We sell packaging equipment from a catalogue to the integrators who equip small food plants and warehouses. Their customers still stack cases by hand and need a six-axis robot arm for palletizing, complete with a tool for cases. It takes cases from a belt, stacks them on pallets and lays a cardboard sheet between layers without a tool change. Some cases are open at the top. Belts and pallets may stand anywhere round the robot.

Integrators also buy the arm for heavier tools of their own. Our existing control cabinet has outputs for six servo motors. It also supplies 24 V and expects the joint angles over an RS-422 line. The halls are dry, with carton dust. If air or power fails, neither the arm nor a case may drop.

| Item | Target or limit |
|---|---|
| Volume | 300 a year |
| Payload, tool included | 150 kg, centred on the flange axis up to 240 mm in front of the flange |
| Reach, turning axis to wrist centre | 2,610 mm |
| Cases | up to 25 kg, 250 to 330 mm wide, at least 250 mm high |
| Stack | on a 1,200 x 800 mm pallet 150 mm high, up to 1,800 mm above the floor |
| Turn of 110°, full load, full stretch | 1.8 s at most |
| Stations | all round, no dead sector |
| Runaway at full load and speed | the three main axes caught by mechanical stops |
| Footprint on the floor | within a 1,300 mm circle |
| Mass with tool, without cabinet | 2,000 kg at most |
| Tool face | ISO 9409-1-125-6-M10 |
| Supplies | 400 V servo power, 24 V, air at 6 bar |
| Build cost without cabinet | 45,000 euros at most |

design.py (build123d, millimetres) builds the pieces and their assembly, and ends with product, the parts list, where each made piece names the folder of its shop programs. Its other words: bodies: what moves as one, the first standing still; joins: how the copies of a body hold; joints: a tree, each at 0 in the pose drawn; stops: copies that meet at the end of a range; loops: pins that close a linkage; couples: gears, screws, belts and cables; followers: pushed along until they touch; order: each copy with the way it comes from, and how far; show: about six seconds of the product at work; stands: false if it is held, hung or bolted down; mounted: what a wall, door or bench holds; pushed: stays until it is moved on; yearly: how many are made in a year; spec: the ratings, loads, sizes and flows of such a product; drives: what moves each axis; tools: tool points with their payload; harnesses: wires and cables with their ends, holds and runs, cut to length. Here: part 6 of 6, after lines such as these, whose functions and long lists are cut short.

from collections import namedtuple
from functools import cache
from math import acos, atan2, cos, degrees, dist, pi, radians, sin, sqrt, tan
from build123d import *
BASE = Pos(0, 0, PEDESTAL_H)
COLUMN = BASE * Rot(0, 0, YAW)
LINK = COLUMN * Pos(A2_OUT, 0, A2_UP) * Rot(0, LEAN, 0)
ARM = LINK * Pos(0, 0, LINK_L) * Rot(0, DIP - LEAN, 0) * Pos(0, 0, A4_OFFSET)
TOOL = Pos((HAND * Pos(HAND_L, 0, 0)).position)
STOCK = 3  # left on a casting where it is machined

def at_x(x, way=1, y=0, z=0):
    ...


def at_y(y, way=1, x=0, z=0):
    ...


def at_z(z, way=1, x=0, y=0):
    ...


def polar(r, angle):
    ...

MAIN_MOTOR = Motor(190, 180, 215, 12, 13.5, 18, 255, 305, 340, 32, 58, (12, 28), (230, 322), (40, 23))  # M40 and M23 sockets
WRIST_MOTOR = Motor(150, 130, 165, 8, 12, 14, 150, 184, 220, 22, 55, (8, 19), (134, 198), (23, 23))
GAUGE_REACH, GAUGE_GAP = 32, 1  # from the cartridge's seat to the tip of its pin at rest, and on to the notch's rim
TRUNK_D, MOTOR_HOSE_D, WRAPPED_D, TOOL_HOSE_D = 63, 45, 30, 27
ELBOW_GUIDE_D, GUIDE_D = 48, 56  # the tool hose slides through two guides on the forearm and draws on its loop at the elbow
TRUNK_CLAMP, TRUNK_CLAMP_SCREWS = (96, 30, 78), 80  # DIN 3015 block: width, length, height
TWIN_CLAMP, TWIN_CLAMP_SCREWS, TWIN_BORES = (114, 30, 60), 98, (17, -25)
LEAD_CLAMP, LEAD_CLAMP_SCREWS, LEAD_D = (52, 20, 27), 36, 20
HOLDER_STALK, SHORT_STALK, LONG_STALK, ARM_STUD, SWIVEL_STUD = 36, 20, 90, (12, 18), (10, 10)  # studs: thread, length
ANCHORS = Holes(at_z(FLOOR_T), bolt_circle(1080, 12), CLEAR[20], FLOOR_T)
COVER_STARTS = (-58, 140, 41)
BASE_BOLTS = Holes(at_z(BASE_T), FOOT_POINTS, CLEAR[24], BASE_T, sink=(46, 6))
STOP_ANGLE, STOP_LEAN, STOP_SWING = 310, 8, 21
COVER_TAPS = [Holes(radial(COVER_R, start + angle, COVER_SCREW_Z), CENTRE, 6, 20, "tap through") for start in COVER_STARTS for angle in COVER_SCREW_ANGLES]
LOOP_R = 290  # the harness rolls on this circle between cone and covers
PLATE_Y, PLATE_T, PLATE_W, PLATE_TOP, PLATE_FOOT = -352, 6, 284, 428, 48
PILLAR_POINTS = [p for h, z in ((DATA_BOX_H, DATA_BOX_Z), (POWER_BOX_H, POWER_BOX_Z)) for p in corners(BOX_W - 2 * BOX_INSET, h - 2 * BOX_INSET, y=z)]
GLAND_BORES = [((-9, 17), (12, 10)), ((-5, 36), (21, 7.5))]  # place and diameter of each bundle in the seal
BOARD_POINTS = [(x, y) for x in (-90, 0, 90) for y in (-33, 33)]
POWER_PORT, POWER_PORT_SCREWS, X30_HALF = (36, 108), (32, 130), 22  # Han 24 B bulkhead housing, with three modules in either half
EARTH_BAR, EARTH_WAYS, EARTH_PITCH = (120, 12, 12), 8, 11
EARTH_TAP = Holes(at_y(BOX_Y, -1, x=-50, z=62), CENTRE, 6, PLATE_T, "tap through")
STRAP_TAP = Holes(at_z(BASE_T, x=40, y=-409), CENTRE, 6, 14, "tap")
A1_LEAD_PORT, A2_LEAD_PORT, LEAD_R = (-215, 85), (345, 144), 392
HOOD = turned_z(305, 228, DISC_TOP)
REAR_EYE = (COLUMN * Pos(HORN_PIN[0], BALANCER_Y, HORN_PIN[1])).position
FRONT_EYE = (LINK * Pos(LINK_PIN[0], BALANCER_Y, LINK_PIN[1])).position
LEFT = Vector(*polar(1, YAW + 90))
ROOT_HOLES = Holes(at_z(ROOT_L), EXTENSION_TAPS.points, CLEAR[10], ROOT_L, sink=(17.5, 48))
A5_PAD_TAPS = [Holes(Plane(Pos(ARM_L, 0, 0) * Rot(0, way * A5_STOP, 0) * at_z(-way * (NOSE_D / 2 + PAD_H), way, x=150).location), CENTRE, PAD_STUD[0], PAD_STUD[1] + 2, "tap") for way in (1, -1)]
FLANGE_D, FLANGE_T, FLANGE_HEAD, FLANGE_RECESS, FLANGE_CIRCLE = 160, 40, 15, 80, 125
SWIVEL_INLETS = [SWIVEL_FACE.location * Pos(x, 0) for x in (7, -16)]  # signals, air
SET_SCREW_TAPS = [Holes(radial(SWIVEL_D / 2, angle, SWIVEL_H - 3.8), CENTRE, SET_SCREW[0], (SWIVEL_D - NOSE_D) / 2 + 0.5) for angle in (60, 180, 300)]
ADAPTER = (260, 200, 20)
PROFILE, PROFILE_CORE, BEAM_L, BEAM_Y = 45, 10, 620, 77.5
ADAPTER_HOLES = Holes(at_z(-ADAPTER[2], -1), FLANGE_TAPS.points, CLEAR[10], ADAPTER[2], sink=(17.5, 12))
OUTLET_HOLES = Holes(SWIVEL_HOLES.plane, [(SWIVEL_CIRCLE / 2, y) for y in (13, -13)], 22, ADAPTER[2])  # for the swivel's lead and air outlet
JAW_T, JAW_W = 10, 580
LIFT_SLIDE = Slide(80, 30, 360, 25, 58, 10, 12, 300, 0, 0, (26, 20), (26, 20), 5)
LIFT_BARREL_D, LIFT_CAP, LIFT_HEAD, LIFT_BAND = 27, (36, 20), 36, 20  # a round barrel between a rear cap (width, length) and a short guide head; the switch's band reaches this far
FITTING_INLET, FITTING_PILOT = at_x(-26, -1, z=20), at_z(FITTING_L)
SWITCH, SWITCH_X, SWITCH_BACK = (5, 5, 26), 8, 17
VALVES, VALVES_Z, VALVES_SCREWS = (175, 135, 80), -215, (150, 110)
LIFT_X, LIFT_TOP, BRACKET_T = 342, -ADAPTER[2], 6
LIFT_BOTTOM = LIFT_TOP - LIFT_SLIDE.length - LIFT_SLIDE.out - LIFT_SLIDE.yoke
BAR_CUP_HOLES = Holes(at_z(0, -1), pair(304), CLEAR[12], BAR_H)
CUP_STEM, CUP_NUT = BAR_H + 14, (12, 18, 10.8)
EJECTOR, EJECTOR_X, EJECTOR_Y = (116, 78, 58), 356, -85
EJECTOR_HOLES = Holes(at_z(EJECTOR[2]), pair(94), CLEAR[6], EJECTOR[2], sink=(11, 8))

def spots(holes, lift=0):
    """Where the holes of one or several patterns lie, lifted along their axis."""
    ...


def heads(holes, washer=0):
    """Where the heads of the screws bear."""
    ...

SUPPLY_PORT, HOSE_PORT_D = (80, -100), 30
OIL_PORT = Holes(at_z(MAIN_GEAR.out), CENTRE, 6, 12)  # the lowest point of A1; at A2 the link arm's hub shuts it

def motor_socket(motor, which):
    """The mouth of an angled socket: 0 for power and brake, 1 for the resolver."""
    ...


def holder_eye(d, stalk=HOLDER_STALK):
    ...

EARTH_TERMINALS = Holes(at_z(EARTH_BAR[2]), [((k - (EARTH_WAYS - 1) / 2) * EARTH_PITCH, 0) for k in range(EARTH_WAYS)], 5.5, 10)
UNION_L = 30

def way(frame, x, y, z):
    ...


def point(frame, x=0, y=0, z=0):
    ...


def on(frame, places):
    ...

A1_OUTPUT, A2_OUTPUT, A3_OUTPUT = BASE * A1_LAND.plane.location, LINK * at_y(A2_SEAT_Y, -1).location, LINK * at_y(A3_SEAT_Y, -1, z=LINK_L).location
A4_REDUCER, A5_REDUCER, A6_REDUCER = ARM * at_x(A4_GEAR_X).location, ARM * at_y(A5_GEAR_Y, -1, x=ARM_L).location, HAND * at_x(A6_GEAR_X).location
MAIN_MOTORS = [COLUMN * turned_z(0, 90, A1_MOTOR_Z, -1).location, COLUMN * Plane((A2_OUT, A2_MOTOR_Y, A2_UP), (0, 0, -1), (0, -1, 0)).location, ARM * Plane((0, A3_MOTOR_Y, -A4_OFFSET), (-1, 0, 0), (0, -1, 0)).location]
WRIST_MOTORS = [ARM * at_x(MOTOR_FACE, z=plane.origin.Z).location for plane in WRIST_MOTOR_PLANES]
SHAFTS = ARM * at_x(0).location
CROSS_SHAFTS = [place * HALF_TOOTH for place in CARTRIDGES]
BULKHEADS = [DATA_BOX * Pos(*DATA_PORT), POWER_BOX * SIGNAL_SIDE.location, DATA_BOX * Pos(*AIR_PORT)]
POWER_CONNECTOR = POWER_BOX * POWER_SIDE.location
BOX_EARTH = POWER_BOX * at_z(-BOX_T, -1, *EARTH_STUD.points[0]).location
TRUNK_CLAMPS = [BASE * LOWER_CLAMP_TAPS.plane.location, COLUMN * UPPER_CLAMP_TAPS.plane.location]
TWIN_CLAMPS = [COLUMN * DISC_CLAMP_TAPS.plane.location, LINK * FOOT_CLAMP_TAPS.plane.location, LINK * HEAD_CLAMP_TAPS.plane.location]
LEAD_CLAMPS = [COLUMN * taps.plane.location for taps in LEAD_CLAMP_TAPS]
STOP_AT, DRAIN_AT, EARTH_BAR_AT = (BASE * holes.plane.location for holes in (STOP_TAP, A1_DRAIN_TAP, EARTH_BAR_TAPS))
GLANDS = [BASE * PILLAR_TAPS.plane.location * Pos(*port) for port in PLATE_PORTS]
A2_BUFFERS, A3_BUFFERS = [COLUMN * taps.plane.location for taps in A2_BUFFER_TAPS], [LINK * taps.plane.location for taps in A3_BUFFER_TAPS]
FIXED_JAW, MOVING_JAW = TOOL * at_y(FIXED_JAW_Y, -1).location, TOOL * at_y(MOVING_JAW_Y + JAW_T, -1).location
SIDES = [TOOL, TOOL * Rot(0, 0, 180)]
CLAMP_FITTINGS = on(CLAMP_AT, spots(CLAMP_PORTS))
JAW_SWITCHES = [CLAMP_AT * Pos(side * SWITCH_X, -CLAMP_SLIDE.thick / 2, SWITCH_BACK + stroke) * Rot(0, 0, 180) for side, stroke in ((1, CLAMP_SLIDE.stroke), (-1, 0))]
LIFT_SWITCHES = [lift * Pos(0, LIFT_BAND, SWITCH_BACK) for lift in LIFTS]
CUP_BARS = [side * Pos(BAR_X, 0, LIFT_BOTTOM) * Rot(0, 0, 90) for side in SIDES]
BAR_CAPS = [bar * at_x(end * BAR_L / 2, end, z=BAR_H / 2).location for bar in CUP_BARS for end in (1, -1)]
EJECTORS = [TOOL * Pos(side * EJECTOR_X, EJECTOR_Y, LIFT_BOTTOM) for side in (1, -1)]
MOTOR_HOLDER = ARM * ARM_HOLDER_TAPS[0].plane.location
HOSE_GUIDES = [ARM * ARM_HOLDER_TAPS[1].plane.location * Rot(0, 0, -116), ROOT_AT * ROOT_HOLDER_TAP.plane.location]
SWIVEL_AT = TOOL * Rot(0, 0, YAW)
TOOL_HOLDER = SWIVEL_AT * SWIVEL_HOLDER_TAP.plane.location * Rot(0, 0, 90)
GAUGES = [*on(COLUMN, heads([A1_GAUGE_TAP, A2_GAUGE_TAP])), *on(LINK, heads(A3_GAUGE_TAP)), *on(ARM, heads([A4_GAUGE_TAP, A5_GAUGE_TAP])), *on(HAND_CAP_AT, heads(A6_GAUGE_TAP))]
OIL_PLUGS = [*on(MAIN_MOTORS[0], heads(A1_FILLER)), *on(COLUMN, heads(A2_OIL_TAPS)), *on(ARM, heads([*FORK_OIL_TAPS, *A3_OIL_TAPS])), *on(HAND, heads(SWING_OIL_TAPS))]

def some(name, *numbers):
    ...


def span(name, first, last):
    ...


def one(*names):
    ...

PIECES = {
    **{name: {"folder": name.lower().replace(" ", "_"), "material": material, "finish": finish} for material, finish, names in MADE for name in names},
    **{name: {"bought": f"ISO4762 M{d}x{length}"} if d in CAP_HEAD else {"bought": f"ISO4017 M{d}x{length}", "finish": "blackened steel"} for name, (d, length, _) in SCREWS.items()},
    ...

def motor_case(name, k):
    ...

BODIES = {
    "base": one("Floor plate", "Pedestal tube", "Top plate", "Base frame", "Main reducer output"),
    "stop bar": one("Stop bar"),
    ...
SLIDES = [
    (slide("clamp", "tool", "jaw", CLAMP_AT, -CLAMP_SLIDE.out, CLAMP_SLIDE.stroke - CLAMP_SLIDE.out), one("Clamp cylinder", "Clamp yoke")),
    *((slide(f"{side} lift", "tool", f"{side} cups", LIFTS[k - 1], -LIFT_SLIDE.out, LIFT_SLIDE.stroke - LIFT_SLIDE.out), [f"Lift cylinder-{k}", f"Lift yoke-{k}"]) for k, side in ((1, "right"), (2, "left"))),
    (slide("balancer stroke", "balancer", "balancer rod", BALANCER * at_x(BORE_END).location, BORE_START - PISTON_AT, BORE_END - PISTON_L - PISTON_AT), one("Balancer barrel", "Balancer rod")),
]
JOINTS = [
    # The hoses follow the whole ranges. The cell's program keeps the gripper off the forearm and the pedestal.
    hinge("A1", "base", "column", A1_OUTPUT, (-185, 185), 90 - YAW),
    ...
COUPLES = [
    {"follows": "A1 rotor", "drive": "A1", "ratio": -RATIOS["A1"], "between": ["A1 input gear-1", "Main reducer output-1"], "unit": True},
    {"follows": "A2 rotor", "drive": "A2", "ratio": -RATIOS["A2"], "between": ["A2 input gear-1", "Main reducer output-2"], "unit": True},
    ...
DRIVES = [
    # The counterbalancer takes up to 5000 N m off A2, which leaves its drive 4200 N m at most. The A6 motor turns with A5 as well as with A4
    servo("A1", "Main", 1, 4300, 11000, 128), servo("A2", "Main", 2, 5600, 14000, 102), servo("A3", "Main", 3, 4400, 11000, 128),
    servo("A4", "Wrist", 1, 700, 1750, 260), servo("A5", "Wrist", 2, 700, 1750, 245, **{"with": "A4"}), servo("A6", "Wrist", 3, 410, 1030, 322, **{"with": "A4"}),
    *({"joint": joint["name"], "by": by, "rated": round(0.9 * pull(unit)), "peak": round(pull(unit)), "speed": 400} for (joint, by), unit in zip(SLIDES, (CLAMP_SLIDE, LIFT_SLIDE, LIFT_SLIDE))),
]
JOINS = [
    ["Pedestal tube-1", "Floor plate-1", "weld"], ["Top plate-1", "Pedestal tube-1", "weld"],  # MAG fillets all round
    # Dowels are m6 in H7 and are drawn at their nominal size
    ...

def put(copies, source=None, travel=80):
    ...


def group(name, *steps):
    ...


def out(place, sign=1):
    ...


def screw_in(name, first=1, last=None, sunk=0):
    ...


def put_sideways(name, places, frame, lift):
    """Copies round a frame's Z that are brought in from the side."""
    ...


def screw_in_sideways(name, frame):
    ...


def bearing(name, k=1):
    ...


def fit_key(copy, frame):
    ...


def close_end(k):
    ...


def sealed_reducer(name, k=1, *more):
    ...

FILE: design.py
def main_motor_steps(k):
    place = MAIN_MOTORS[k - 1]
    return (*[put(f"Input seal-{k}", out(place, -1), 40)] * (k < 3), group(f"A{k} motor", put([*motor_case("Main", k), f"Main rotor-{k}"]), put(f"A{k} input gear-1", out(place)), screw_in(f"A{k} draw screw")),
            put(f"@A{k} motor", out(place, -1), 300), screw_in("Main motor screw", 4 * k - 3, 4 * k))


def fasten_wrist_motor(k):
    return put(span("Motor washer", 4 * k - 3, 4 * k), out(WRIST_MOTORS[k - 1], -1), 10), screw_in("Wrist motor screw", 4 * k - 3, 4 * k)


def wrist_motor_steps(k, pulley):
    place = WRIST_MOTORS[k - 1]
    return (group(f"wrist motor {k}", put([*motor_case("Wrist", k), f"Wrist rotor-{k}"]), put(pulley, out(place)), put(f"Pulley washer-{k}", out(place), 20), screw_in("Pulley screw", k, k)),
            put(f"@wrist motor {k}", out(place, -1), 100), *fasten_wrist_motor(k))


def cartridge_steps(k):
    place = CROSS_SHAFTS[k - 1]
    return (group(f"cartridge {k}", put(f"Bearing sleeve-{k}"), put(bearing("Small", 2 * k - 1), out(place, -1), 20), put(f"Cross shaft-{k}", out(place), 130), put(f"Sleeve seal-{k}", out(place), 55), put(bearing("Small", 2 * k), out(place), 45),
                  put(f"Bevel shim-{k}", out(place, -1), 30), fit_key(f"Small key-{2 * k - 1}", place), put(f"Bevel gear-{k}", out(place, -1), 30), *close_end(k)),
            put(f"@cartridge {k}", out(place), 130), screw_in("Sleeve screw", 4 * k - 3, 4 * k), fit_key(f"Small key-{2 * k}", place), put(f"Wrist pulley-{k}", out(place), 30))


def plug_in(name, places, *numbers, travel=40):
    """Copies that each go straight into a hole of their own."""
    return [put(f"{name}-{k}", out(places[k - 1]), travel) for k in numbers]


def buffer_steps(name, places, screws_before):
    return [step for k, place in enumerate(places, 1) for step in (put(f"{name}-{k}", out(place), 20), screw_in("Buffer screw", screws_before + 2 * k - 1, screws_before + 2 * k))]


def lift_steps(k):
    return (group(f"lift {k}", put([f"Lift cylinder-{k}", f"Lift yoke-{k}"]), put(f"Cylinder switch-{k + 2}", way(SIDES[k - 1], 1, 0, 0), 10),
                  put(f"Lift bracket-{k}", ABOVE), screw_in("Lift cylinder screw", 4 * k - 3, 4 * k), put(f"Cup arm-{k}", BELOW), screw_in("Cup arm screw", 4 * k - 3, 4 * k),
                  put(f"Cup bar-{k}", ABOVE), put(span("Slot washer", 2 * k + 7, 2 * k + 8), ABOVE, 10), screw_in("Cup bar screw", 2 * k - 1, 2 * k),
                  put(span("Suction cup", 2 * k - 1, 2 * k), BELOW), put(span("Cup nut", 2 * k - 1, 2 * k), ABOVE, 20), *plug_in("Bar cap", BAR_CAPS, 2 * k - 1, 2 * k, travel=15),
                  put(f"Ejector-{k}", ABOVE), screw_in("Ejector screw", 2 * k - 1, 2 * k, EJECTOR_HOLES.sink[1])),
            put(f"@lift {k}", way(SIDES[k - 1], 1, 0, 0)), screw_in("Bracket screw", 2 * k - 1, 2 * k))


ABOVE, BELOW, BEHIND = Vector(0, 0, 1), Vector(0, 0, -1), Vector(0, -1, 0)
RIGHT, FORE, AFT = -LEFT, way(ARM, 1, 0, 0), way(ARM, -1, 0, 0)
ORDER = [
    put("Floor plate-1"), put("Pedestal tube-1", ABOVE), put("Top plate-1", ABOVE), put(span("Anchor", 1, len(ANCHORS.points)), ABOVE), put(span("Foot dowel", 1, 2), ABOVE),
    group("A1",
          put("Column-1"),
          group("A1 reducer", *sealed_reducer("Main", 1), put("Dowel-1", BELOW, 20), group("motor flange", put("A1 motor flange-1"), put("Motor flange O ring-1", BELOW, 10)), put("@motor flange", ABOVE, 20), screw_in("Motor flange screw")),
          put("@A1 reducer", BELOW, 120), screw_in("A1 case screw"),
          put(["Trunk clamp-2", *span("Lead clamp", 1, 3)], BELOW), screw_in("Trunk clamp screw", 3, 4), screw_in("Lead clamp screw"),
          group("base", put("Base frame-1"), put("Reference pin-1", ABOVE), put("Stop bar-1", out(STOP_AT), 45), put("Stop screw-1", out(STOP_AT), 70), put("Drain union-1", out(DRAIN_AT), 35),
                put("Trunk clamp-1", ABOVE), screw_in("Trunk clamp screw", 1, 2),
                group("box plate", put("Box plate-1"), put(one("Data gland", "Power gland"), BEHIND, 20), put(span("Gland nut", 1, 2), -BEHIND, 20)), put("@box plate", BEHIND, 100), screw_in("Box plate screw")),
          put("@base", BELOW, 150), screw_in("A1 output screw")),
    put("@A1", ABOVE), *put_sideways("Foot washer", on(BASE, heads(BASE_BOLTS)), BASE, 20), *screw_in_sideways("Foot bolt", BASE),
    put(["Oil plug-1", "Gauge cartridge-1"], ABOVE, 40), *main_motor_steps(1), put("Twin clamp-1", ABOVE), screw_in("Twin clamp screw", 1, 2),
    put("Cable hood-1", way(COLUMN * HOOD.location, 1, 0, 0), 150), screw_in("Hood screw"),
    # A2 and the counterbalancer
    group("A2 reducer", *sealed_reducer("Main", 2), put("Dowel-2", RIGHT, 20)), put("@A2 reducer", RIGHT, 170), screw_in("A2 case screw"), *buffer_steps("A2 buffer", A2_BUFFERS, 0), put([*span("Oil plug", 2, 3), "Gauge cartridge-2"], LEFT, 40),
    put("Balancer pin-1", RIGHT),
    group("link arm", put("Link arm-1"), put("Reference pin-2", LEFT), *buffer_steps("A3 buffer", A3_BUFFERS, 4), put(["Gauge cartridge-3", *span("Twin clamp", 2, 3)], RIGHT, 130), screw_in("Twin clamp screw", 3, 6)),
    put("@link arm", RIGHT, 150), put(span("Link washer", 1, 12), RIGHT, 15), screw_in("A2 output screw"),
    # The counterbalancer, without pressure, is hung on the column's pin and swung down to the lug
    {"put": one("Balancer barrel", "Balancer rod", "Accumulator", "Accumulator guard", "Pressure gauge"), "turn": {"at": REAR_EYE, "axis": LEFT, "angle": -30}, "path": [200 * RIGHT]},
    put("Pin cap-1", RIGHT, 10), screw_in("Pin screw"), put("Lug pin-1", RIGHT, 200), screw_in("Lug pin screw"), put("Circlip-1", LEFT, 8), *main_motor_steps(2),
    # A3
    group("arm", put("Arm housing-1"), put(["A3 input seal-1", "Reference pin-3"], RIGHT), group("A3 reducer", *sealed_reducer("A3"), put("Dowel-3", RIGHT, 20)), put("@A3 reducer", RIGHT, 130), screw_in("A3 case screw"), put("Arm plug-1", LEFT, 20),
          put(span("Dowel", 4, 5), AFT, 30), put("Arm dowel-1", FORE, 30), *plug_in("Oil plug", OIL_PLUGS, 6, 7, travel=15)),
    put("@arm", LEFT, 100), put(span("Link washer", 13, 24), RIGHT, 15), screw_in("A3 output screw"), *main_motor_steps(3),
    # Rear drive
    group("hubs", put("A4 drive hub-1"), put("Bearing retainer-1", FORE, 100), put(bearing("Hub", 1), FORE, 100), put("Hub spacer-1", FORE), put(bearing("Hub", 2), FORE),
          group("A5 hub", put("A5 drive hub-1"), put(bearing("Pulley"), FORE, 150)), put("@A5 hub", AFT, 180), put(bearing("Tube"), FORE, 50),
          put("A6 coupling shaft-1", AFT, 240), put(bearing("Coupling"), FORE, 50), put("A6 tube-1", FORE, 50), put("A5 tube-1", FORE, 730), put("A4 tube-1", FORE, 810)),
    put("@hubs", AFT, 940), screw_in("Retainer screw"),
    {"put": span("Rear belt", 1, 2), "in_place": "wound"},  # endless belts, laid over the hubs; they spring open against the walls of their room
    put("Motor plate-1", AFT), screw_in("Motor plate screw"),
    *wrist_motor_steps(1, "A4 motor pulley-1"), *wrist_motor_steps(2, "A5 motor pulley-1"), put([*motor_case("Wrist", 3), "Wrist rotor-3"], AFT), *fasten_wrist_motor(3), put(span("Window plug", 1, 2), RIGHT, 20),
    put("Counterweight-1", AFT, 300), screw_in("Counterweight screw"),
    group("extension", put("Arm extension-1"), put("Arm dowel-2", FORE, 30)), put("@extension", FORE, 220), screw_in("Extension screw"),
    # The wrist is built on the bench
    group("wrist",
          put("Wrist fork-1"), *plug_in("Wrist buffer", on(ARM, spots(A5_PAD_TAPS)), 1, 2, travel=15),
          group("A5 shaft", put("A5 wrist shaft-1"), put(bearing("Shaft", 1), FORE, 90), put("Shaft spacer-1", FORE), put(bearing("Shaft", 2), FORE), put("Setting ring-1", FORE), fit_key("Large key-1", SHAFTS)),
          put("@A5 shaft", AFT, 100), put("Bearing spacer-1", AFT, 180), put("Neck seal-1", AFT, 180), put("Hollow bevel gear-1", FORE, 150),
          group("A6 shaft", put("A6 wrist shaft-1"), put("Clamp collar-1", FORE, 60), fit_key("Small key-7", SHAFTS), put("Bevel gear-5", FORE, 45), put("Bevel shim-5", FORE, 20), put(bearing("Small", 7), FORE, 20), *close_end(5),
                put("Throat cap-1", FORE, 25)),
          put("@A6 shaft", FORE, 410), screw_in("Throat cap screw"), put(bearing("Pilot"), AFT, 60), put("Pilot seal-1", AFT, 60),
          group("A4", put("Wrist root-1"), put("A4 seal-1", FORE, 20), group("A4 reducer", *sealed_reducer("A4")), put("@A4 reducer", AFT, 100), screw_in("A4 case screw")),
          put("@A4", AFT, 220), screw_in("A4 output screw"),
          # The A5 case is screwed down last, when the trunnion's bearing has drawn it into line
          put("Swing housing-1", FORE, 200), group("A5 reducer", *sealed_reducer("A5"), put("A5 dowel-1", RIGHT, 20)), put("@A5 reducer", LEFT), put(span("Hand washer", 1, 10), RIGHT, 10), screw_in("A5 output screw"),
          put("Trunnion-1", RIGHT), screw_in("Trunnion screw"), put(bearing("Trunnion"), RIGHT, 30), screw_in("A5 case screw"), put("Reference pin-4", RIGHT, 15),
          group("A6 reducer", *sealed_reducer("A6"), put("A6 dowel-1", BELOW, 20), put(bearing("Input"), ABOVE, 90), put("Bevel shim-4", ABOVE, 30), fit_key("Small key-9", A6_REDUCER), put("Bevel gear-4", ABOVE, 30), *close_end(4)),
          put("@A6 reducer", BELOW, 180), screw_in("A6 case screw"), put("Hand cap-1", BELOW, 35), screw_in("Hand cap screw"), put("A6 seal-1", BELOW, 25),
          group("flange", put("Tool flange-1"), put("Tool dowel-1", BELOW, 20)), put("@flange", BELOW, 40), screw_in("Flange screw"),
          *cartridge_steps(1), *cartridge_steps(2), *cartridge_steps(3), fit_key("Small key-8", A5_REDUCER), put("Wrist pulley-4", LEFT, 30),
          *(step for k, side in ((1, LEFT), (2, RIGHT)) for step in (put([f"Tensioner eccentric-{k}", f"Tensioner roller-{k}"], side, 40), screw_in("Tensioner screw", k, k))),
          put("A5 belt-1", LEFT, 25), put("A6 belt-1", RIGHT, 25), *(step for k in range(6, 10) for step in close_end(k)),
          *(step for k, side in ((1, LEFT), (2, RIGHT)) for step in (put(f"Wrist cover-{k}", side, 50), screw_in("Wrist cover screw", 8 * k - 7, 8 * k), put(f"Cover plug-{k}", side, 10))),
          *plug_in("Oil plug", OIL_PLUGS, 4, 5, 8, 9, travel=15), {"put": ["Gauge cartridge-4"], "path": [(GAUGE_REACH + STOCK + 1) * FORE, way(ARM, 0, 0, 30)]}, *plug_in("Gauge cartridge", GAUGES, 5, 6)),
    put("@wrist", FORE, 240),
    *({"put": [f"Wrist root screw-{k}" for k, spot in enumerate(on(at_x(0).location, spots(ROOT_HOLES)), 1) if up * spot.position.Z > 0], "path": [122 * FORE, way(ARM, 0, 0, 80 * up)]} for up in (1, -1)),

    # The gripper is built on the bench, and goes on and comes off whole
    group("gripper", put("Adapter plate-1"),
          group("clamp", put("Fixed jaw-1"), put("Gripper beam-1", -BEHIND), put(span("Slot washer", 1, 4), -BEHIND, 10), screw_in("Fixed jaw screw"), put(span("Jaw rib", 1, 2), -BEHIND), screw_in("Rib screw"),
                put("Valve terminal-1", BEHIND), screw_in("Valve screw"), put(one("Clamp cylinder", "Clamp yoke"), -BEHIND, 200), screw_in("Clamp cylinder screw"),
                put("Pilot tee-1", out(CLAMP_FITTINGS[0]), 15), put("Check valve-1", out(CLAMP_FITTINGS[1]), 15), put(span("Cylinder switch", 1, 2), ABOVE, 10)),
          put("@clamp", BELOW), put("Gripper beam-2", -BEHIND), put(span("Slot washer", 5, 8), BELOW, 10), screw_in("Beam screw"), put(span("Slot washer", 13, 16), ABOVE, 10), screw_in("Rib beam screw"),
          put("Jaw pad-1", -BEHIND), put("Moving jaw-1", -BEHIND), screw_in("Moving jaw screw"), put("Jaw pad-2", BEHIND), *lift_steps(1), *lift_steps(2)),
    put(one("Swivel stator", "Swivel rotor"), BELOW, 30), *(put(f"Swivel set screw-{k}", out(SWIVEL_AT * tap.plane.location), tap.depth + 4) for k, tap in enumerate(SET_SCREW_TAPS, 1)),
    put("@gripper", BELOW, 20), screw_in("Adapter screw", sunk=ADAPTER_HOLES.sink[1] + PROFILE), screw_in("Swivel screw", sunk=PROFILE),
    # Harness, boxes and covers. The split clamps are drawn shut, as one piece; the fitter opens them to lay the hoses in
    put("Motor hose holder-1", out(MOTOR_HOLDER), 15), *(put(copy, out(place), 20) for copy, place in zip(one("Elbow hose guide", "Hose guide"), HOSE_GUIDES)), put("Tool hose holder-1", out(TOOL_HOLDER), 15),
    put(one("Box gasket", "Earth bar"), BEHIND), put(some("Lock washer", 1, 3, 4), BEHIND, 10), put("Lock washer-2", ABOVE, 10), screw_in("Earth bar screw"), screw_in("Earth screw", 1, 1), screw_in("Earth screw", 2, 2), screw_in("Bonding screw"),
    put([*span("Box pillar", 1, len(PILLAR_POINTS)), *span("Board pillar", 1, len(BOARD_POINTS))], BEHIND, 10), put("Resolver board-1", BEHIND, 100), screw_in("Board screw"),
    group("data box", put("Data box-1"), put(["Panel socket-1", "Air inlet-1", *span("Blanking plug", 1, 2)], BEHIND, 20), put(some("Panel nut", 1, 3, 4, 5), -BEHIND, 20)),
    group("power box", put("Power box-1"), put("Earth stud-1", BEHIND, 20), put("Lock washer-5", -BEHIND, 20), put("Earth nut-1", -BEHIND, 20),
          put("Motor connector-1", out(POWER_CONNECTOR), 20), screw_in("Connector screw"), put("Panel socket-2", out(BULKHEADS[1]), 20), put("Panel nut-2", out(BULKHEADS[1], -1), 20)),
    put("@data box", BEHIND, 110), put("@power box", BEHIND, 110), screw_in("Box screw"),
    # The covers come in between the far ears and slide round the upstand.
    *({"put": [f"Base cover-{k}"], "path": [5 * ABOVE, -300 * BEHIND], **({"turn": {"at": BASE.position, "axis": ABOVE, "angle": turn}} if (turn := COVER_STARTS[-1] - start) else {})} for k, start in enumerate(COVER_STARTS, 1)),
    *(screw_in("Base cover screw", k, k) for k in range(1, len(COVER_TAPS) + 1)),
]


# ---------------------------------------------------------------- Wiring
DATA_NETS = ["+24V", "GND", "TX_P", "TX_N", "RX_P", "RX_N"]


def resolver_nets(axis):
    return [f"EXC{axis}_P", f"EXC{axis}_N", f"SIN{axis}", "VMID", f"COS{axis}", "VMID", f"TEMP{axis}", "GND", "SCREEN"]


def plug(copy, by, place, **more):
    return {"on": copy, "by": by, "at": place.position, "out": out(place), "row": way(place, 1, 0, 0), **more}


def hold(copy, place):
    return {"by": copy, "at": place.position, "along": way(place, 0, 1, 0)}


def breakout(frame, at, along):
    return {"at": point(frame, *at), "along": way(frame, *along).normalized()}


def via(frame, *points):
    return [point(frame, *p) for p in points]


def covered(cover, *route):
    return {"via": list(route), "cover": cover}


def cable(kind, start, end, cores, first_pin=1):
    return {"kind": kind, "from": start, "to": end, "cores": [[net, str(first_pin + k), str(k + 1), colour, amps] for k, (net, colour, amps) in enumerate(cores)]}


def air_hose(name, start, end, length, *points, d=8, inside=6):
    return {"name": name, "ends": {"a": start, "b": end}, "runs": [["a", length, *points, "b"]], "cables": [{"kind": f"blue PU hose {d}x{inside}", "d": d, "from": "a", "to": "b"}]}


def sensor_lead(name, signal, start, end, length, *points):
    cores = [("SENSOR_24V", "brown", 0.03), ("VALVE_0V", "blue", 0.03), (signal, "black", 0.01)]
    return {"name": name, "ends": {"a": start, "b": end}, "runs": [["a", length, *points, "b"]], "cables": [cable("3x0.14 robot cable", "a", "b", cores)]}


def port(copy, frame, plane):
    return plug(copy, "fitting", frame * plane.location)


MOTORS = [*(("Main", k, MAIN_MOTOR, place) for k, place in enumerate(MAIN_MOTORS, 1)), *(("Wrist", k, WRIST_MOTOR, place) for k, place in enumerate(WRIST_MOTORS, 1))]
COLOURS = ["white", "brown", "green", "yellow", "grey", "pink", "blue", "red", "black", "violet", "grey-pink", "red-blue"]
VALVE_NETS = ["VALVE_0V", *(f"VALVE{k}" for k in range(1, 6)), "SENSOR_24V", "PRESSURE_OK", "JAW_OPEN", "JAW_EMPTY", "LIFTS_UP", "VACUUM_OK"]  # the terminal joins the signals of left and right
VALVE_CORES = list(zip(VALVE_NETS, COLOURS, [0.7] + [0.1] * 5 + [0.2] + [0.01] * 5))
TRUNK, MOTOR_HOSE, TOOL_HOSE = "conduit 48", "conduit 34", "conduit 20"


def motor_cables(axis):
    mm2, amps, d = (6, 18, 14.5) if axis < 4 else (1.5, 8, 9.2)  # four cores of this size and a thin pair for the brake
    power = [(f"{phase}{axis}", colour, amps) for phase, colour in zip("UVW", ("brown", "black", "grey"))] + [("PE", "green-yellow", 0), (f"BRAKE{axis}", "red 0.75 mm2", 1), (f"BRAKE{axis}_0V", "white 0.75 mm2", 1)]
    return [{**cable(f"6x{mm2} screened robot cable 600 V", "cores", f"XM{axis}", power, 6 * axis - 5), "d": d},
            {**cable("9x0.14 screened robot cable, twisted pairs", f"X{axis}", f"XP{axis}", zip(resolver_nets(axis), COLOURS, [0.05] * 8 + [0])), "d": 5.4}]  # four pairs and the screen's drain wire


def motor_contacts(axis):
    """Where U, V, W, earth and the brake's pair end. X30A has the contacts of 40 A, X30B those of 16 A."""
    insert, first = ("X30A", 3 * axis - 2) if axis < 4 else ("X30B", 3 * axis - 11)
    return [*(f"{insert}.{first + k}" for k in range(3)), f"earth.{axis}", f"X30B.{11 + 2 * axis}", f"X30B.{12 + 2 * axis}"]


def motor_cores(axis):
    """In the power box the jacket ends: the earth core goes to the earth bar, the others to X30."""
    return [[net, f"cores.{core}", contact, f"{0.75 if 'BRAKE' in net else 6 if axis < 4 else 1.5} mm2 {colour.split()[0]} 600 V", amps]
            for (net, core, _, colour, amps), contact in zip(motor_cables(axis)[0]["cores"], motor_contacts(axis))]


def on_loop(angle, z, inset):
    """The loop is laid in close to the cone and the finger, as it springs outward."""
    return point(BASE, *polar(LOOP_R - inset, angle), z)


# The cabinet is left out. What it supplies, and how it gets there:
#   400 V three-phase from six servo amplifiers with their fuses (A1 to A3 18 A over a cycle, 55 A peak; A4 to A6 8 A, 25 A peak): X30, motor cables, plugs XM1 to XM6
#   earth: the leading contact of X30, earth bar, a core to each motor; the bar lies on bare steel of the box plate, a strap bonds that to the base frame, and a lead the power box to the bar
#   screens: on the shells of the motors' plugs, and in the EMC glands of the box plate; the resolvers' drain wires go on to pin 9 of the board's sockets and through its pillars to the plate
#   24 V brake supply, 6 A, from the brake contactor: X30, two cores of each motor cable
#   24 V, 0.7 A and RS-422 for the resolver board: X31, data lead; the board has a 1 A fuse and makes 12 V and 3.3 V
#   resolvers and thermistors: sockets X1 to X6 of the board, resolver cables, plugs XP1 to XP6
#   24 V, 1 A valve outputs and the gripper's pressure, jaw, lift and vacuum switches: X71, valve cable, the swivel's slip ring, valve lead; air at 6 bar: inlet, 10 mm hose, swivel, supply hose
#   the stop buttons on pendant and fence open the drives' contactor and the brake contactor, and the brakes fall in
CABLE_SET = {
    "name": "Cable set", "after": "Board screw-1",
    "ends": {
        "X30A": plug("Power box-1", "heavy-duty 13", POWER_CONNECTOR * at_z(-12, -1, y=X30_HALF).location, drawn="Motor connector-1", amps=40, mm2=6, fitted_in_place=True),  # 13 is the frame's earth
        "X30B": plug("Power box-1", "heavy-duty 24", POWER_CONNECTOR * at_z(-12, -1, y=-X30_HALF).location, drawn="Motor connector-1", amps=16, mm2=4, fitted_in_place=True),
        "cores": {"by": "strip", **breakout(GLANDS[1], (GLAND_BORES[1][0][0], 0, 22), (0, 0, -1))},
        "earth": plug("Earth bar-1", "ferrule", EARTH_BAR_AT * EARTH_TERMINALS.plane.location * Pos(-EARTH_PITCH / 2, 0), pitch=EARTH_PITCH),
        "X71": plug("Power box-1", "M23 12", BULKHEADS[1] * at_z(-14, -1).location, drawn="Panel socket-2", fitted_in_place=True),
        "air in": port("Air inlet-1", BULKHEADS[2], at_z(-14, -1)),
        **{f"X{axis}": {"board": "Resolver board-1", "ref": f"J{axis}", "keyed": "lead length and label"} for axis in range(1, 7)},
        **{f"X{letter}{axis}": plug(f"{name} {part}-{k}", f"M{motor.plugs[which]} {pins}", place * motor_socket(motor, which).location, keyed="lead length and label")
           for axis, (name, k, motor, place) in enumerate(MOTORS, 1) for which, (letter, part, pins) in enumerate((("M", "stator", 6), ("P", "resolver", 12)))},
        "swivel": plug("Swivel stator-1", "M12 12", SWIVEL_AT * SWIVEL_INLETS[0]),
        "air out": plug("Swivel stator-1", "fitting", SWIVEL_AT * SWIVEL_INLETS[1]),
    },
    "holds": {
        "boxes": breakout(BASE, (-110, -250, 88), (3, -1.3, 0.7)),
        "board": breakout(GLANDS[0], (GLAND_BORES[0][0][0], 0, 32), (0, 0, 1)),
        **{name: {"by": copy, "at": point(place, x, 0, -PLATE_T / 2 - 1), "along": BEHIND}
           for copy, place, bores, names in zip(one("Data gland", "Power gland"), GLANDS, GLAND_BORES, (("resolver gland", "air gland"), ("motor gland", "valve gland"))) for (x, _), name in zip(bores, names)},
        **{name: hold(f"Trunk clamp-{k}", place * Pos(0, 0, TRUNK_CLAMP[2] / 2)) for k, (name, place) in enumerate(zip(("floor", "ceiling"), TRUNK_CLAMPS), 1)},
        "column": breakout(COLUMN, (*polar(LOOP_R, 150), 445), (*polar(1, 240), 0.15)),
        "hood": breakout(COLUMN, (*polar(LOOP_R, 202), 480), (*polar(1, 290), 0.4)),
        **{f"lead {k}": hold(f"Lead clamp-{k}", place * Pos(0, 0, LEAD_CLAMP[2] / 2)) for k, place in enumerate(LEAD_CLAMPS, 1)},
        "A1": breakout(COLUMN, (-250, 85, 660), (-0.15, 0.1, 1)),
        "A2": breakout(COLUMN, (315, 210, 580), (-0.65, 0.6, 0.6)),
        **{f"{hose} {k}": hold(f"Twin clamp-{k}", place * Pos(x, 0, TWIN_CLAMP[2] / 2)) for k, place in enumerate(TWIN_CLAMPS, 1) for hose, x in zip(("motor", "tool"), TWIN_BORES)},
        "motor 4": hold("Motor hose holder-1", MOTOR_HOLDER * holder_eye(WRAPPED_D, SHORT_STALK)),
        "arm": breakout(ARM, (40, 145, 175), (-1, -0.1, -0.2)),
        "tool 4": hold("Tool hose holder-1", TOOL_HOLDER * holder_eye(TOOL_HOSE_D)),
        "hand": breakout(TOOL_HOLDER * holder_eye(TOOL_HOSE_D), (0, 35, 0), (0, 1, 0)),
    },
    "runs": [
        ["X30A", 160, "cores"], ["X30B", 160, "cores"], ["earth", 110, "cores"],
        covered("ties", "cores", 26, "motor gland", 330, point(BASE, -40, -285, 220), "boxes"),
        ["X71", 160, "valve gland", 345, point(BASE, -10, -260, 260), "boxes"],
        ["air in", 315, *via(BASE, (28, -395, 204), (58, -370, 198), (96, -403, 210), (58, -438, 226), (26, -410, 221)), "air gland", 235, point(BASE, -20, -280, 170), "boxes"],  # a turn in the box lets it be drawn off
        *([f"X{axis}", length, "board"] for axis, length in enumerate((100, 78, 64, 66, 80, 102), 1)),
        covered("ties", "board", 36, "resolver gland", 215, point(BASE, -60, -300, 170), "boxes"),
        covered(TRUNK, "boxes", 104, "floor", 1780, *(on_loop(*p) for p in ((190, 72, 30), (155, 72, 30), (120, 72, 30), (85, 75, 35), (55, 150, 45), (45, 260, 50), (55, 370, 35), (85, 440, 15), (125, 442, 10))), "ceiling", 52, "column"),
        covered("sleeve", "column", 250, point(COLUMN, *A1_LEAD_PORT, 535), "A1"), ["A1", 210, "XM1"], ["A1", 305, "XP1"],
        covered("sleeve", "column", 212, "lead 3", 570, point(COLUMN, *polar(LEAD_R, 230), 510), "lead 2", 548, point(COLUMN, *polar(LEAD_R, 310), 510), "lead 1", 315, point(COLUMN, *A2_LEAD_PORT, 535), "A2"),
        ["A2", 350, point(COLUMN, 205, 310, 670), "XM2"], ["A2", 400, "XP2"],
        covered("sleeve", "column", 275, "hood"),
        covered(MOTOR_HOSE, "hood", 480, point(COLUMN, *polar(322, 235), 565), "motor 1", 840, *via(COLUMN, (270, -370, 590), (480, -400, 720), (470, -360, 880)), "motor 2", 640, "motor 3"),
        covered("spiral", "motor 3", 820, *via(LINK, (60, -380, 970), (250, -350, 1020), (380, -180, 1100)), "motor 4", 370, "arm"),
        *(["arm", length, end] for end, length in dict(XM3=325, XP3=405, XM4=310, XP4=372, XM5=520, XP5=535, XM6=378, XP6=415).items()),
        covered(TOOL_HOSE, "hood", 440, point(COLUMN, *polar(284, 235), 565), "tool 1", 740, *via(COLUMN, (250, -360, 600), (430, -380, 730), (410, -340, 890)), "tool 2", 640, "tool 3", 2520,
                *via(LINK, (-40, -360, 1030), (0, -380, 1170), (190, -230, 1260)), point(HOSE_GUIDES[0] * holder_eye(ELBOW_GUIDE_D, LONG_STALK)), point(HOSE_GUIDES[1] * holder_eye(GUIDE_D)),
                *via(ARM, (1290, -100, 175), (1530, -130, 60), (1470, -140, -110)), "tool 4", 36, "hand"),
        ["hand", 75, "swivel"], ["hand", 117, "air out"],
    ],
    "wires": [["PE", "X30A.13", "earth.7", "6 mm2 green-yellow"], *(wire for axis in range(1, 7) for wire in motor_cores(axis))],
    "cables": [
        *(item for axis in range(1, 7) for item in motor_cables(axis)),
        cable("12x0.25 robot cable", "X71", "swivel", VALVE_CORES),
        {"kind": "blue PU hose 10x8", "d": 10, "from": "air in", "to": "air out"},
    ],
}
DATA_LEAD = {
    "name": "Data lead", "after": "Board screw-1",
    "ends": {"X31": plug("Data box-1", "M23 12", BULKHEADS[0] * at_z(-14, -1).location, drawn="Panel socket-1"), "X7": {"board": "Resolver board-1", "ref": "J7"}},
    "runs": [covered("twisted", "X31", 190, "X7")],
    "wires": [[net, f"X31.{pin}", f"X7.{pin}", f"AWG24 {colour}", 0.7 if pin < 3 else 0.05] for pin, (net, colour) in enumerate(zip(DATA_NETS, COLOURS), 1)],
}
BONDING_STRAP = {
    "name": "Bonding strap", "after": "Earth screw-2",
    "ends": {"plate": {"on": "Earth screw-1", "by": "ring M6", "at": point(BASE * EARTH_TAP.plane.location), "out": (1, 0, 0), "row": BEHIND},
             "frame": {"on": "Earth screw-2", "by": "ring M6", "at": point(BASE * STRAP_TAP.plane.location), "out": (-1, 0, 0), "row": ABOVE}},
    "runs": [["plate", 95, "frame"]],
    "wires": [["PE", "plate.1", "frame.1", "6 mm2 green-yellow flex"]],
}
BOX_EARTH_LEAD = {
    "name": "Box earth lead", "after": "Board screw-1",
    "ends": {"bar": plug("Earth bar-1", "ferrule", EARTH_BAR_AT * spots(EARTH_TERMINALS)[-1]), "box": {"on": "Earth stud-1", "by": "ring M6", "at": point(BOX_EARTH), "out": BELOW, "row": -BEHIND}},
    "runs": [["bar", 240, *via(BASE, (62, -415, 375), (68, -390, 315), (90, -415, 280)), "box"]],  # long enough to stay on while the box is drawn off
    "wires": [["PE", "bar.1", "box.1", "6 mm2 green-yellow flex"]],
}
DRAIN_HOSE = {
    "name": "A1 drain hose", "after": "A1 output screw-1",
    "ends": {"reducer": port("Main reducer output-1", A1_OUTPUT, OIL_PORT.plane), "union": port("Drain union-1", DRAIN_AT, at_z(-UNION_L, -1))},
    "runs": [["reducer", 275, "union"]],
    "cables": [{"kind": "PU hose 10x8", "d": 10, "from": "reducer", "to": "union"}],
}
SWIVEL_OUTLETS, THROUGH_JAW = on(TOOL, spots(OUTLET_HOLES, -ADAPTER[2])), FIXED_JAW * Pos(*SUPPLY_PORT, JAW_T / 2)
VALVE_LEAD = {
    "name": "Valve lead",
    "ends": {"swivel": plug("Swivel rotor-1", "lead", SWIVEL_OUTLETS[0]), "valves": plug("Valve terminal-1", "M12 12", TOOL * at_x(-40, 1, -138, -125).location)},
    "runs": [covered("sleeve", "swivel", 245, point(THROUGH_JAW, -6), "valves")],
    "cables": [cable("12x0.25 robot cable", "swivel", "valves", VALVE_CORES)],
}
SUPPLY_HOSE = air_hose("Supply hose", plug("Swivel rotor-1", "fitting", SWIVEL_OUTLETS[1]), port("Valve terminal-1", TOOL, at_x(-40, 1, -168, -125)), 330, point(THROUGH_JAW, 6), d=10, inside=8)


def gripper_hoses(k, side):
    """Those of one side; the right one opens the clamp and the left one shuts it, as its valve does without current."""
    valve = [port("Valve terminal-1", TOOL, at_x(side * VALVES[0] / 2, side, -165, z)) for z in (-165, -195, -225, -255)]
    return [
        air_hose(f"Lower hose {k}", valve[0], port(f"Lift cylinder-{k}", TOOL, at_y(-LIFT_CAP[0] / 2, -1, side * LIFT_X, LIFT_TOP - LIFT_CAP[1] / 2)), 385, d=6, inside=4),
        air_hose(f"Raise hose {k}", valve[1], port(f"Lift cylinder-{k}", TOOL, at_x(side * (LIFT_X + LIFT_SLIDE.thick / 2), side, 0, LIFT_BOTTOM + 40)), 515, *via(TOOL, (side * 300, -140, -190), (side * 400, -40, -280)), d=6, inside=4),
        air_hose(f"Ejector hose {k}", valve[2], port(f"Ejector-{k}", EJECTORS[k - 1], at_z(EJECTOR[2], 1, -side * 4, -24)), 540, *via(TOOL, (side * 220, -260, -250), (side * 335, -210, -240))),
        air_hose(f"Clamp hose {k}", valve[3], port(one("Pilot tee", "Check valve")[k - 1], CLAMP_FITTINGS[k - 1], FITTING_INLET), 325 - 50 * side, point(TOOL, side * 180, -105, VALVES_Z - 40)),
        *(air_hose(f"Cup hose {n}", port(f"Ejector-{k}", EJECTORS[k - 1], at_z(EJECTOR[2], 1, side * 26, side * x / 8)), port(f"Suction cup-{n}", CUP_BARS[k - 1], at_z(CUP_STEM, x=x)), 295 if side * x > 0 else 125, d=6, inside=4)
          for n, (x, _) in enumerate(BAR_CUP_HOLES.points, 2 * k - 1)),
    ]


PILOT_HOSE = air_hose("Pilot hose", *(port(copy, place, FITTING_PILOT) for copy, place in zip(one("Pilot tee", "Check valve"), CLAMP_FITTINGS)), 505, *via(TOOL, (150, -5, -335), (0, 10, -335), (-150, 25, -335)), d=4, inside=2.5)


def sensor_leads(k, side):
    """Those of one side, each beside its unit's hose."""
    inputs = [plug("Valve terminal-1", "M8 3", TOOL * at_x(side * VALVES[0] / 2, side, -138, z).location, keyed="lead length and label") for z in (-180, -210, -240)]
    tail = at_y(0, z=SWITCH[2] - 3).location
    return [
        sensor_lead(f"Lift switch lead {k}", f"LIFT{k}_UP", inputs[0], plug(f"Cylinder switch-{k + 2}", "lead", LIFT_SWITCHES[k - 1] * tail), 425, *via(TOOL, (side * 300, -130, -110), (side * 405, -70, -75))),
        sensor_lead(f"Vacuum switch lead {k}", f"VACUUM{k}", inputs[1], plug(f"Ejector-{k}", "M8 3", EJECTORS[k - 1] * at_z(EJECTOR[2], 1, -side * 28, -24).location), 470),
        sensor_lead(f"Jaw switch lead {k}", ("JAW_OPEN", "JAW_EMPTY")[k - 1], inputs[2], plug(f"Cylinder switch-{k}", "lead", JAW_SWITCHES[k - 1] * tail), 345 + 40 * side, point(TOOL, side * 173, -105, VALVES_Z - 34)),
    ]


product = {
    "name": "Six-axis palletizing robot, 150 kg, on its pedestal with a case gripper",
    "yearly": 300,
    "pieces": PIECES,
    "bodies": BODIES,
    "joins": JOINS,
    "joints": JOINTS,
    "stops": [{"joint": joint["name"], "at": end, "between": copies} for joint, copies in SLIDES for end in joint["range"]]
             + [{"joint": "trailing stop", "at": end, "between": one("Stop bar", "Base frame")} for end in (0, 2 * STOP_SWING)],
    "followers": [{"joint": "trailing stop", "between": one("Stop bar", "Column"), "pushed": True}],
    "loops": [{"between": ["balancer rod", "link arm"], "at": FRONT_EYE, "axis": LEFT}],
    "couples": COUPLES,
    "drives": DRIVES,
    "harnesses": [CABLE_SET, DATA_LEAD, BONDING_STRAP, BOX_EARTH_LEAD, DRAIN_HOSE, VALVE_LEAD, SUPPLY_HOSE, PILOT_HOSE, *gripper_hoses(1, 1), *gripper_hoses(2, -1), *sensor_leads(1, 1), *sensor_leads(2, -1)],
    # Load diagram: 150 kg with its centre up to 240 mm from the flange, 660 N m on A5. This gripper is for cases of 25 kg, and with one puts 440 N m on A5.
    "tools": [{"on": "Tool flange-1", "at": TOOL.position, "payload_kg": 150}],
    "order": ORDER,
    "show": [
        {"move": {"A2": 38, "A3": 4, "A5": -42, "clamp": 90}, "seconds": 1.1},
        {"move": {"clamp": -20}, "seconds": 0.4},
        {"move": {"A2": -6, "A3": -8, "A5": 14}, "seconds": 0.9},
        {"move": {"A1": -110, "A4": 25, "A6": 90}, "seconds": 1.4},
        {"move": {"A2": 46, "A3": -16, "A4": 0, "A5": -30}, "seconds": 1.0},
        {"move": {"clamp": 90}, "seconds": 0.4},
        {"move": {"A2": 30, "A3": -14, "A5": -16}, "seconds": 0.6},
        {"move": {"A1": -60, "right lift": 300, "left lift": 300}, "seconds": 0.9},
        {"move": {"A2": 0, "A3": 0, "A5": 0, "right lift": 0, "left lift": 0}, "seconds": 0.8},
        {"move": {"A1": 0, "A6": 0, "clamp": 0}, "seconds": 1.3},
    ],
    "stands": False,
    "mounted": ["Floor plate-1", *span("Anchor", 1, len(ANCHORS.points))],
    "spec": {"grams": (1130 + 420 + 50) * 1000, "mates": [["Tool flange-1", f"PCD {FLANGE_CIRCLE}"]]},
}
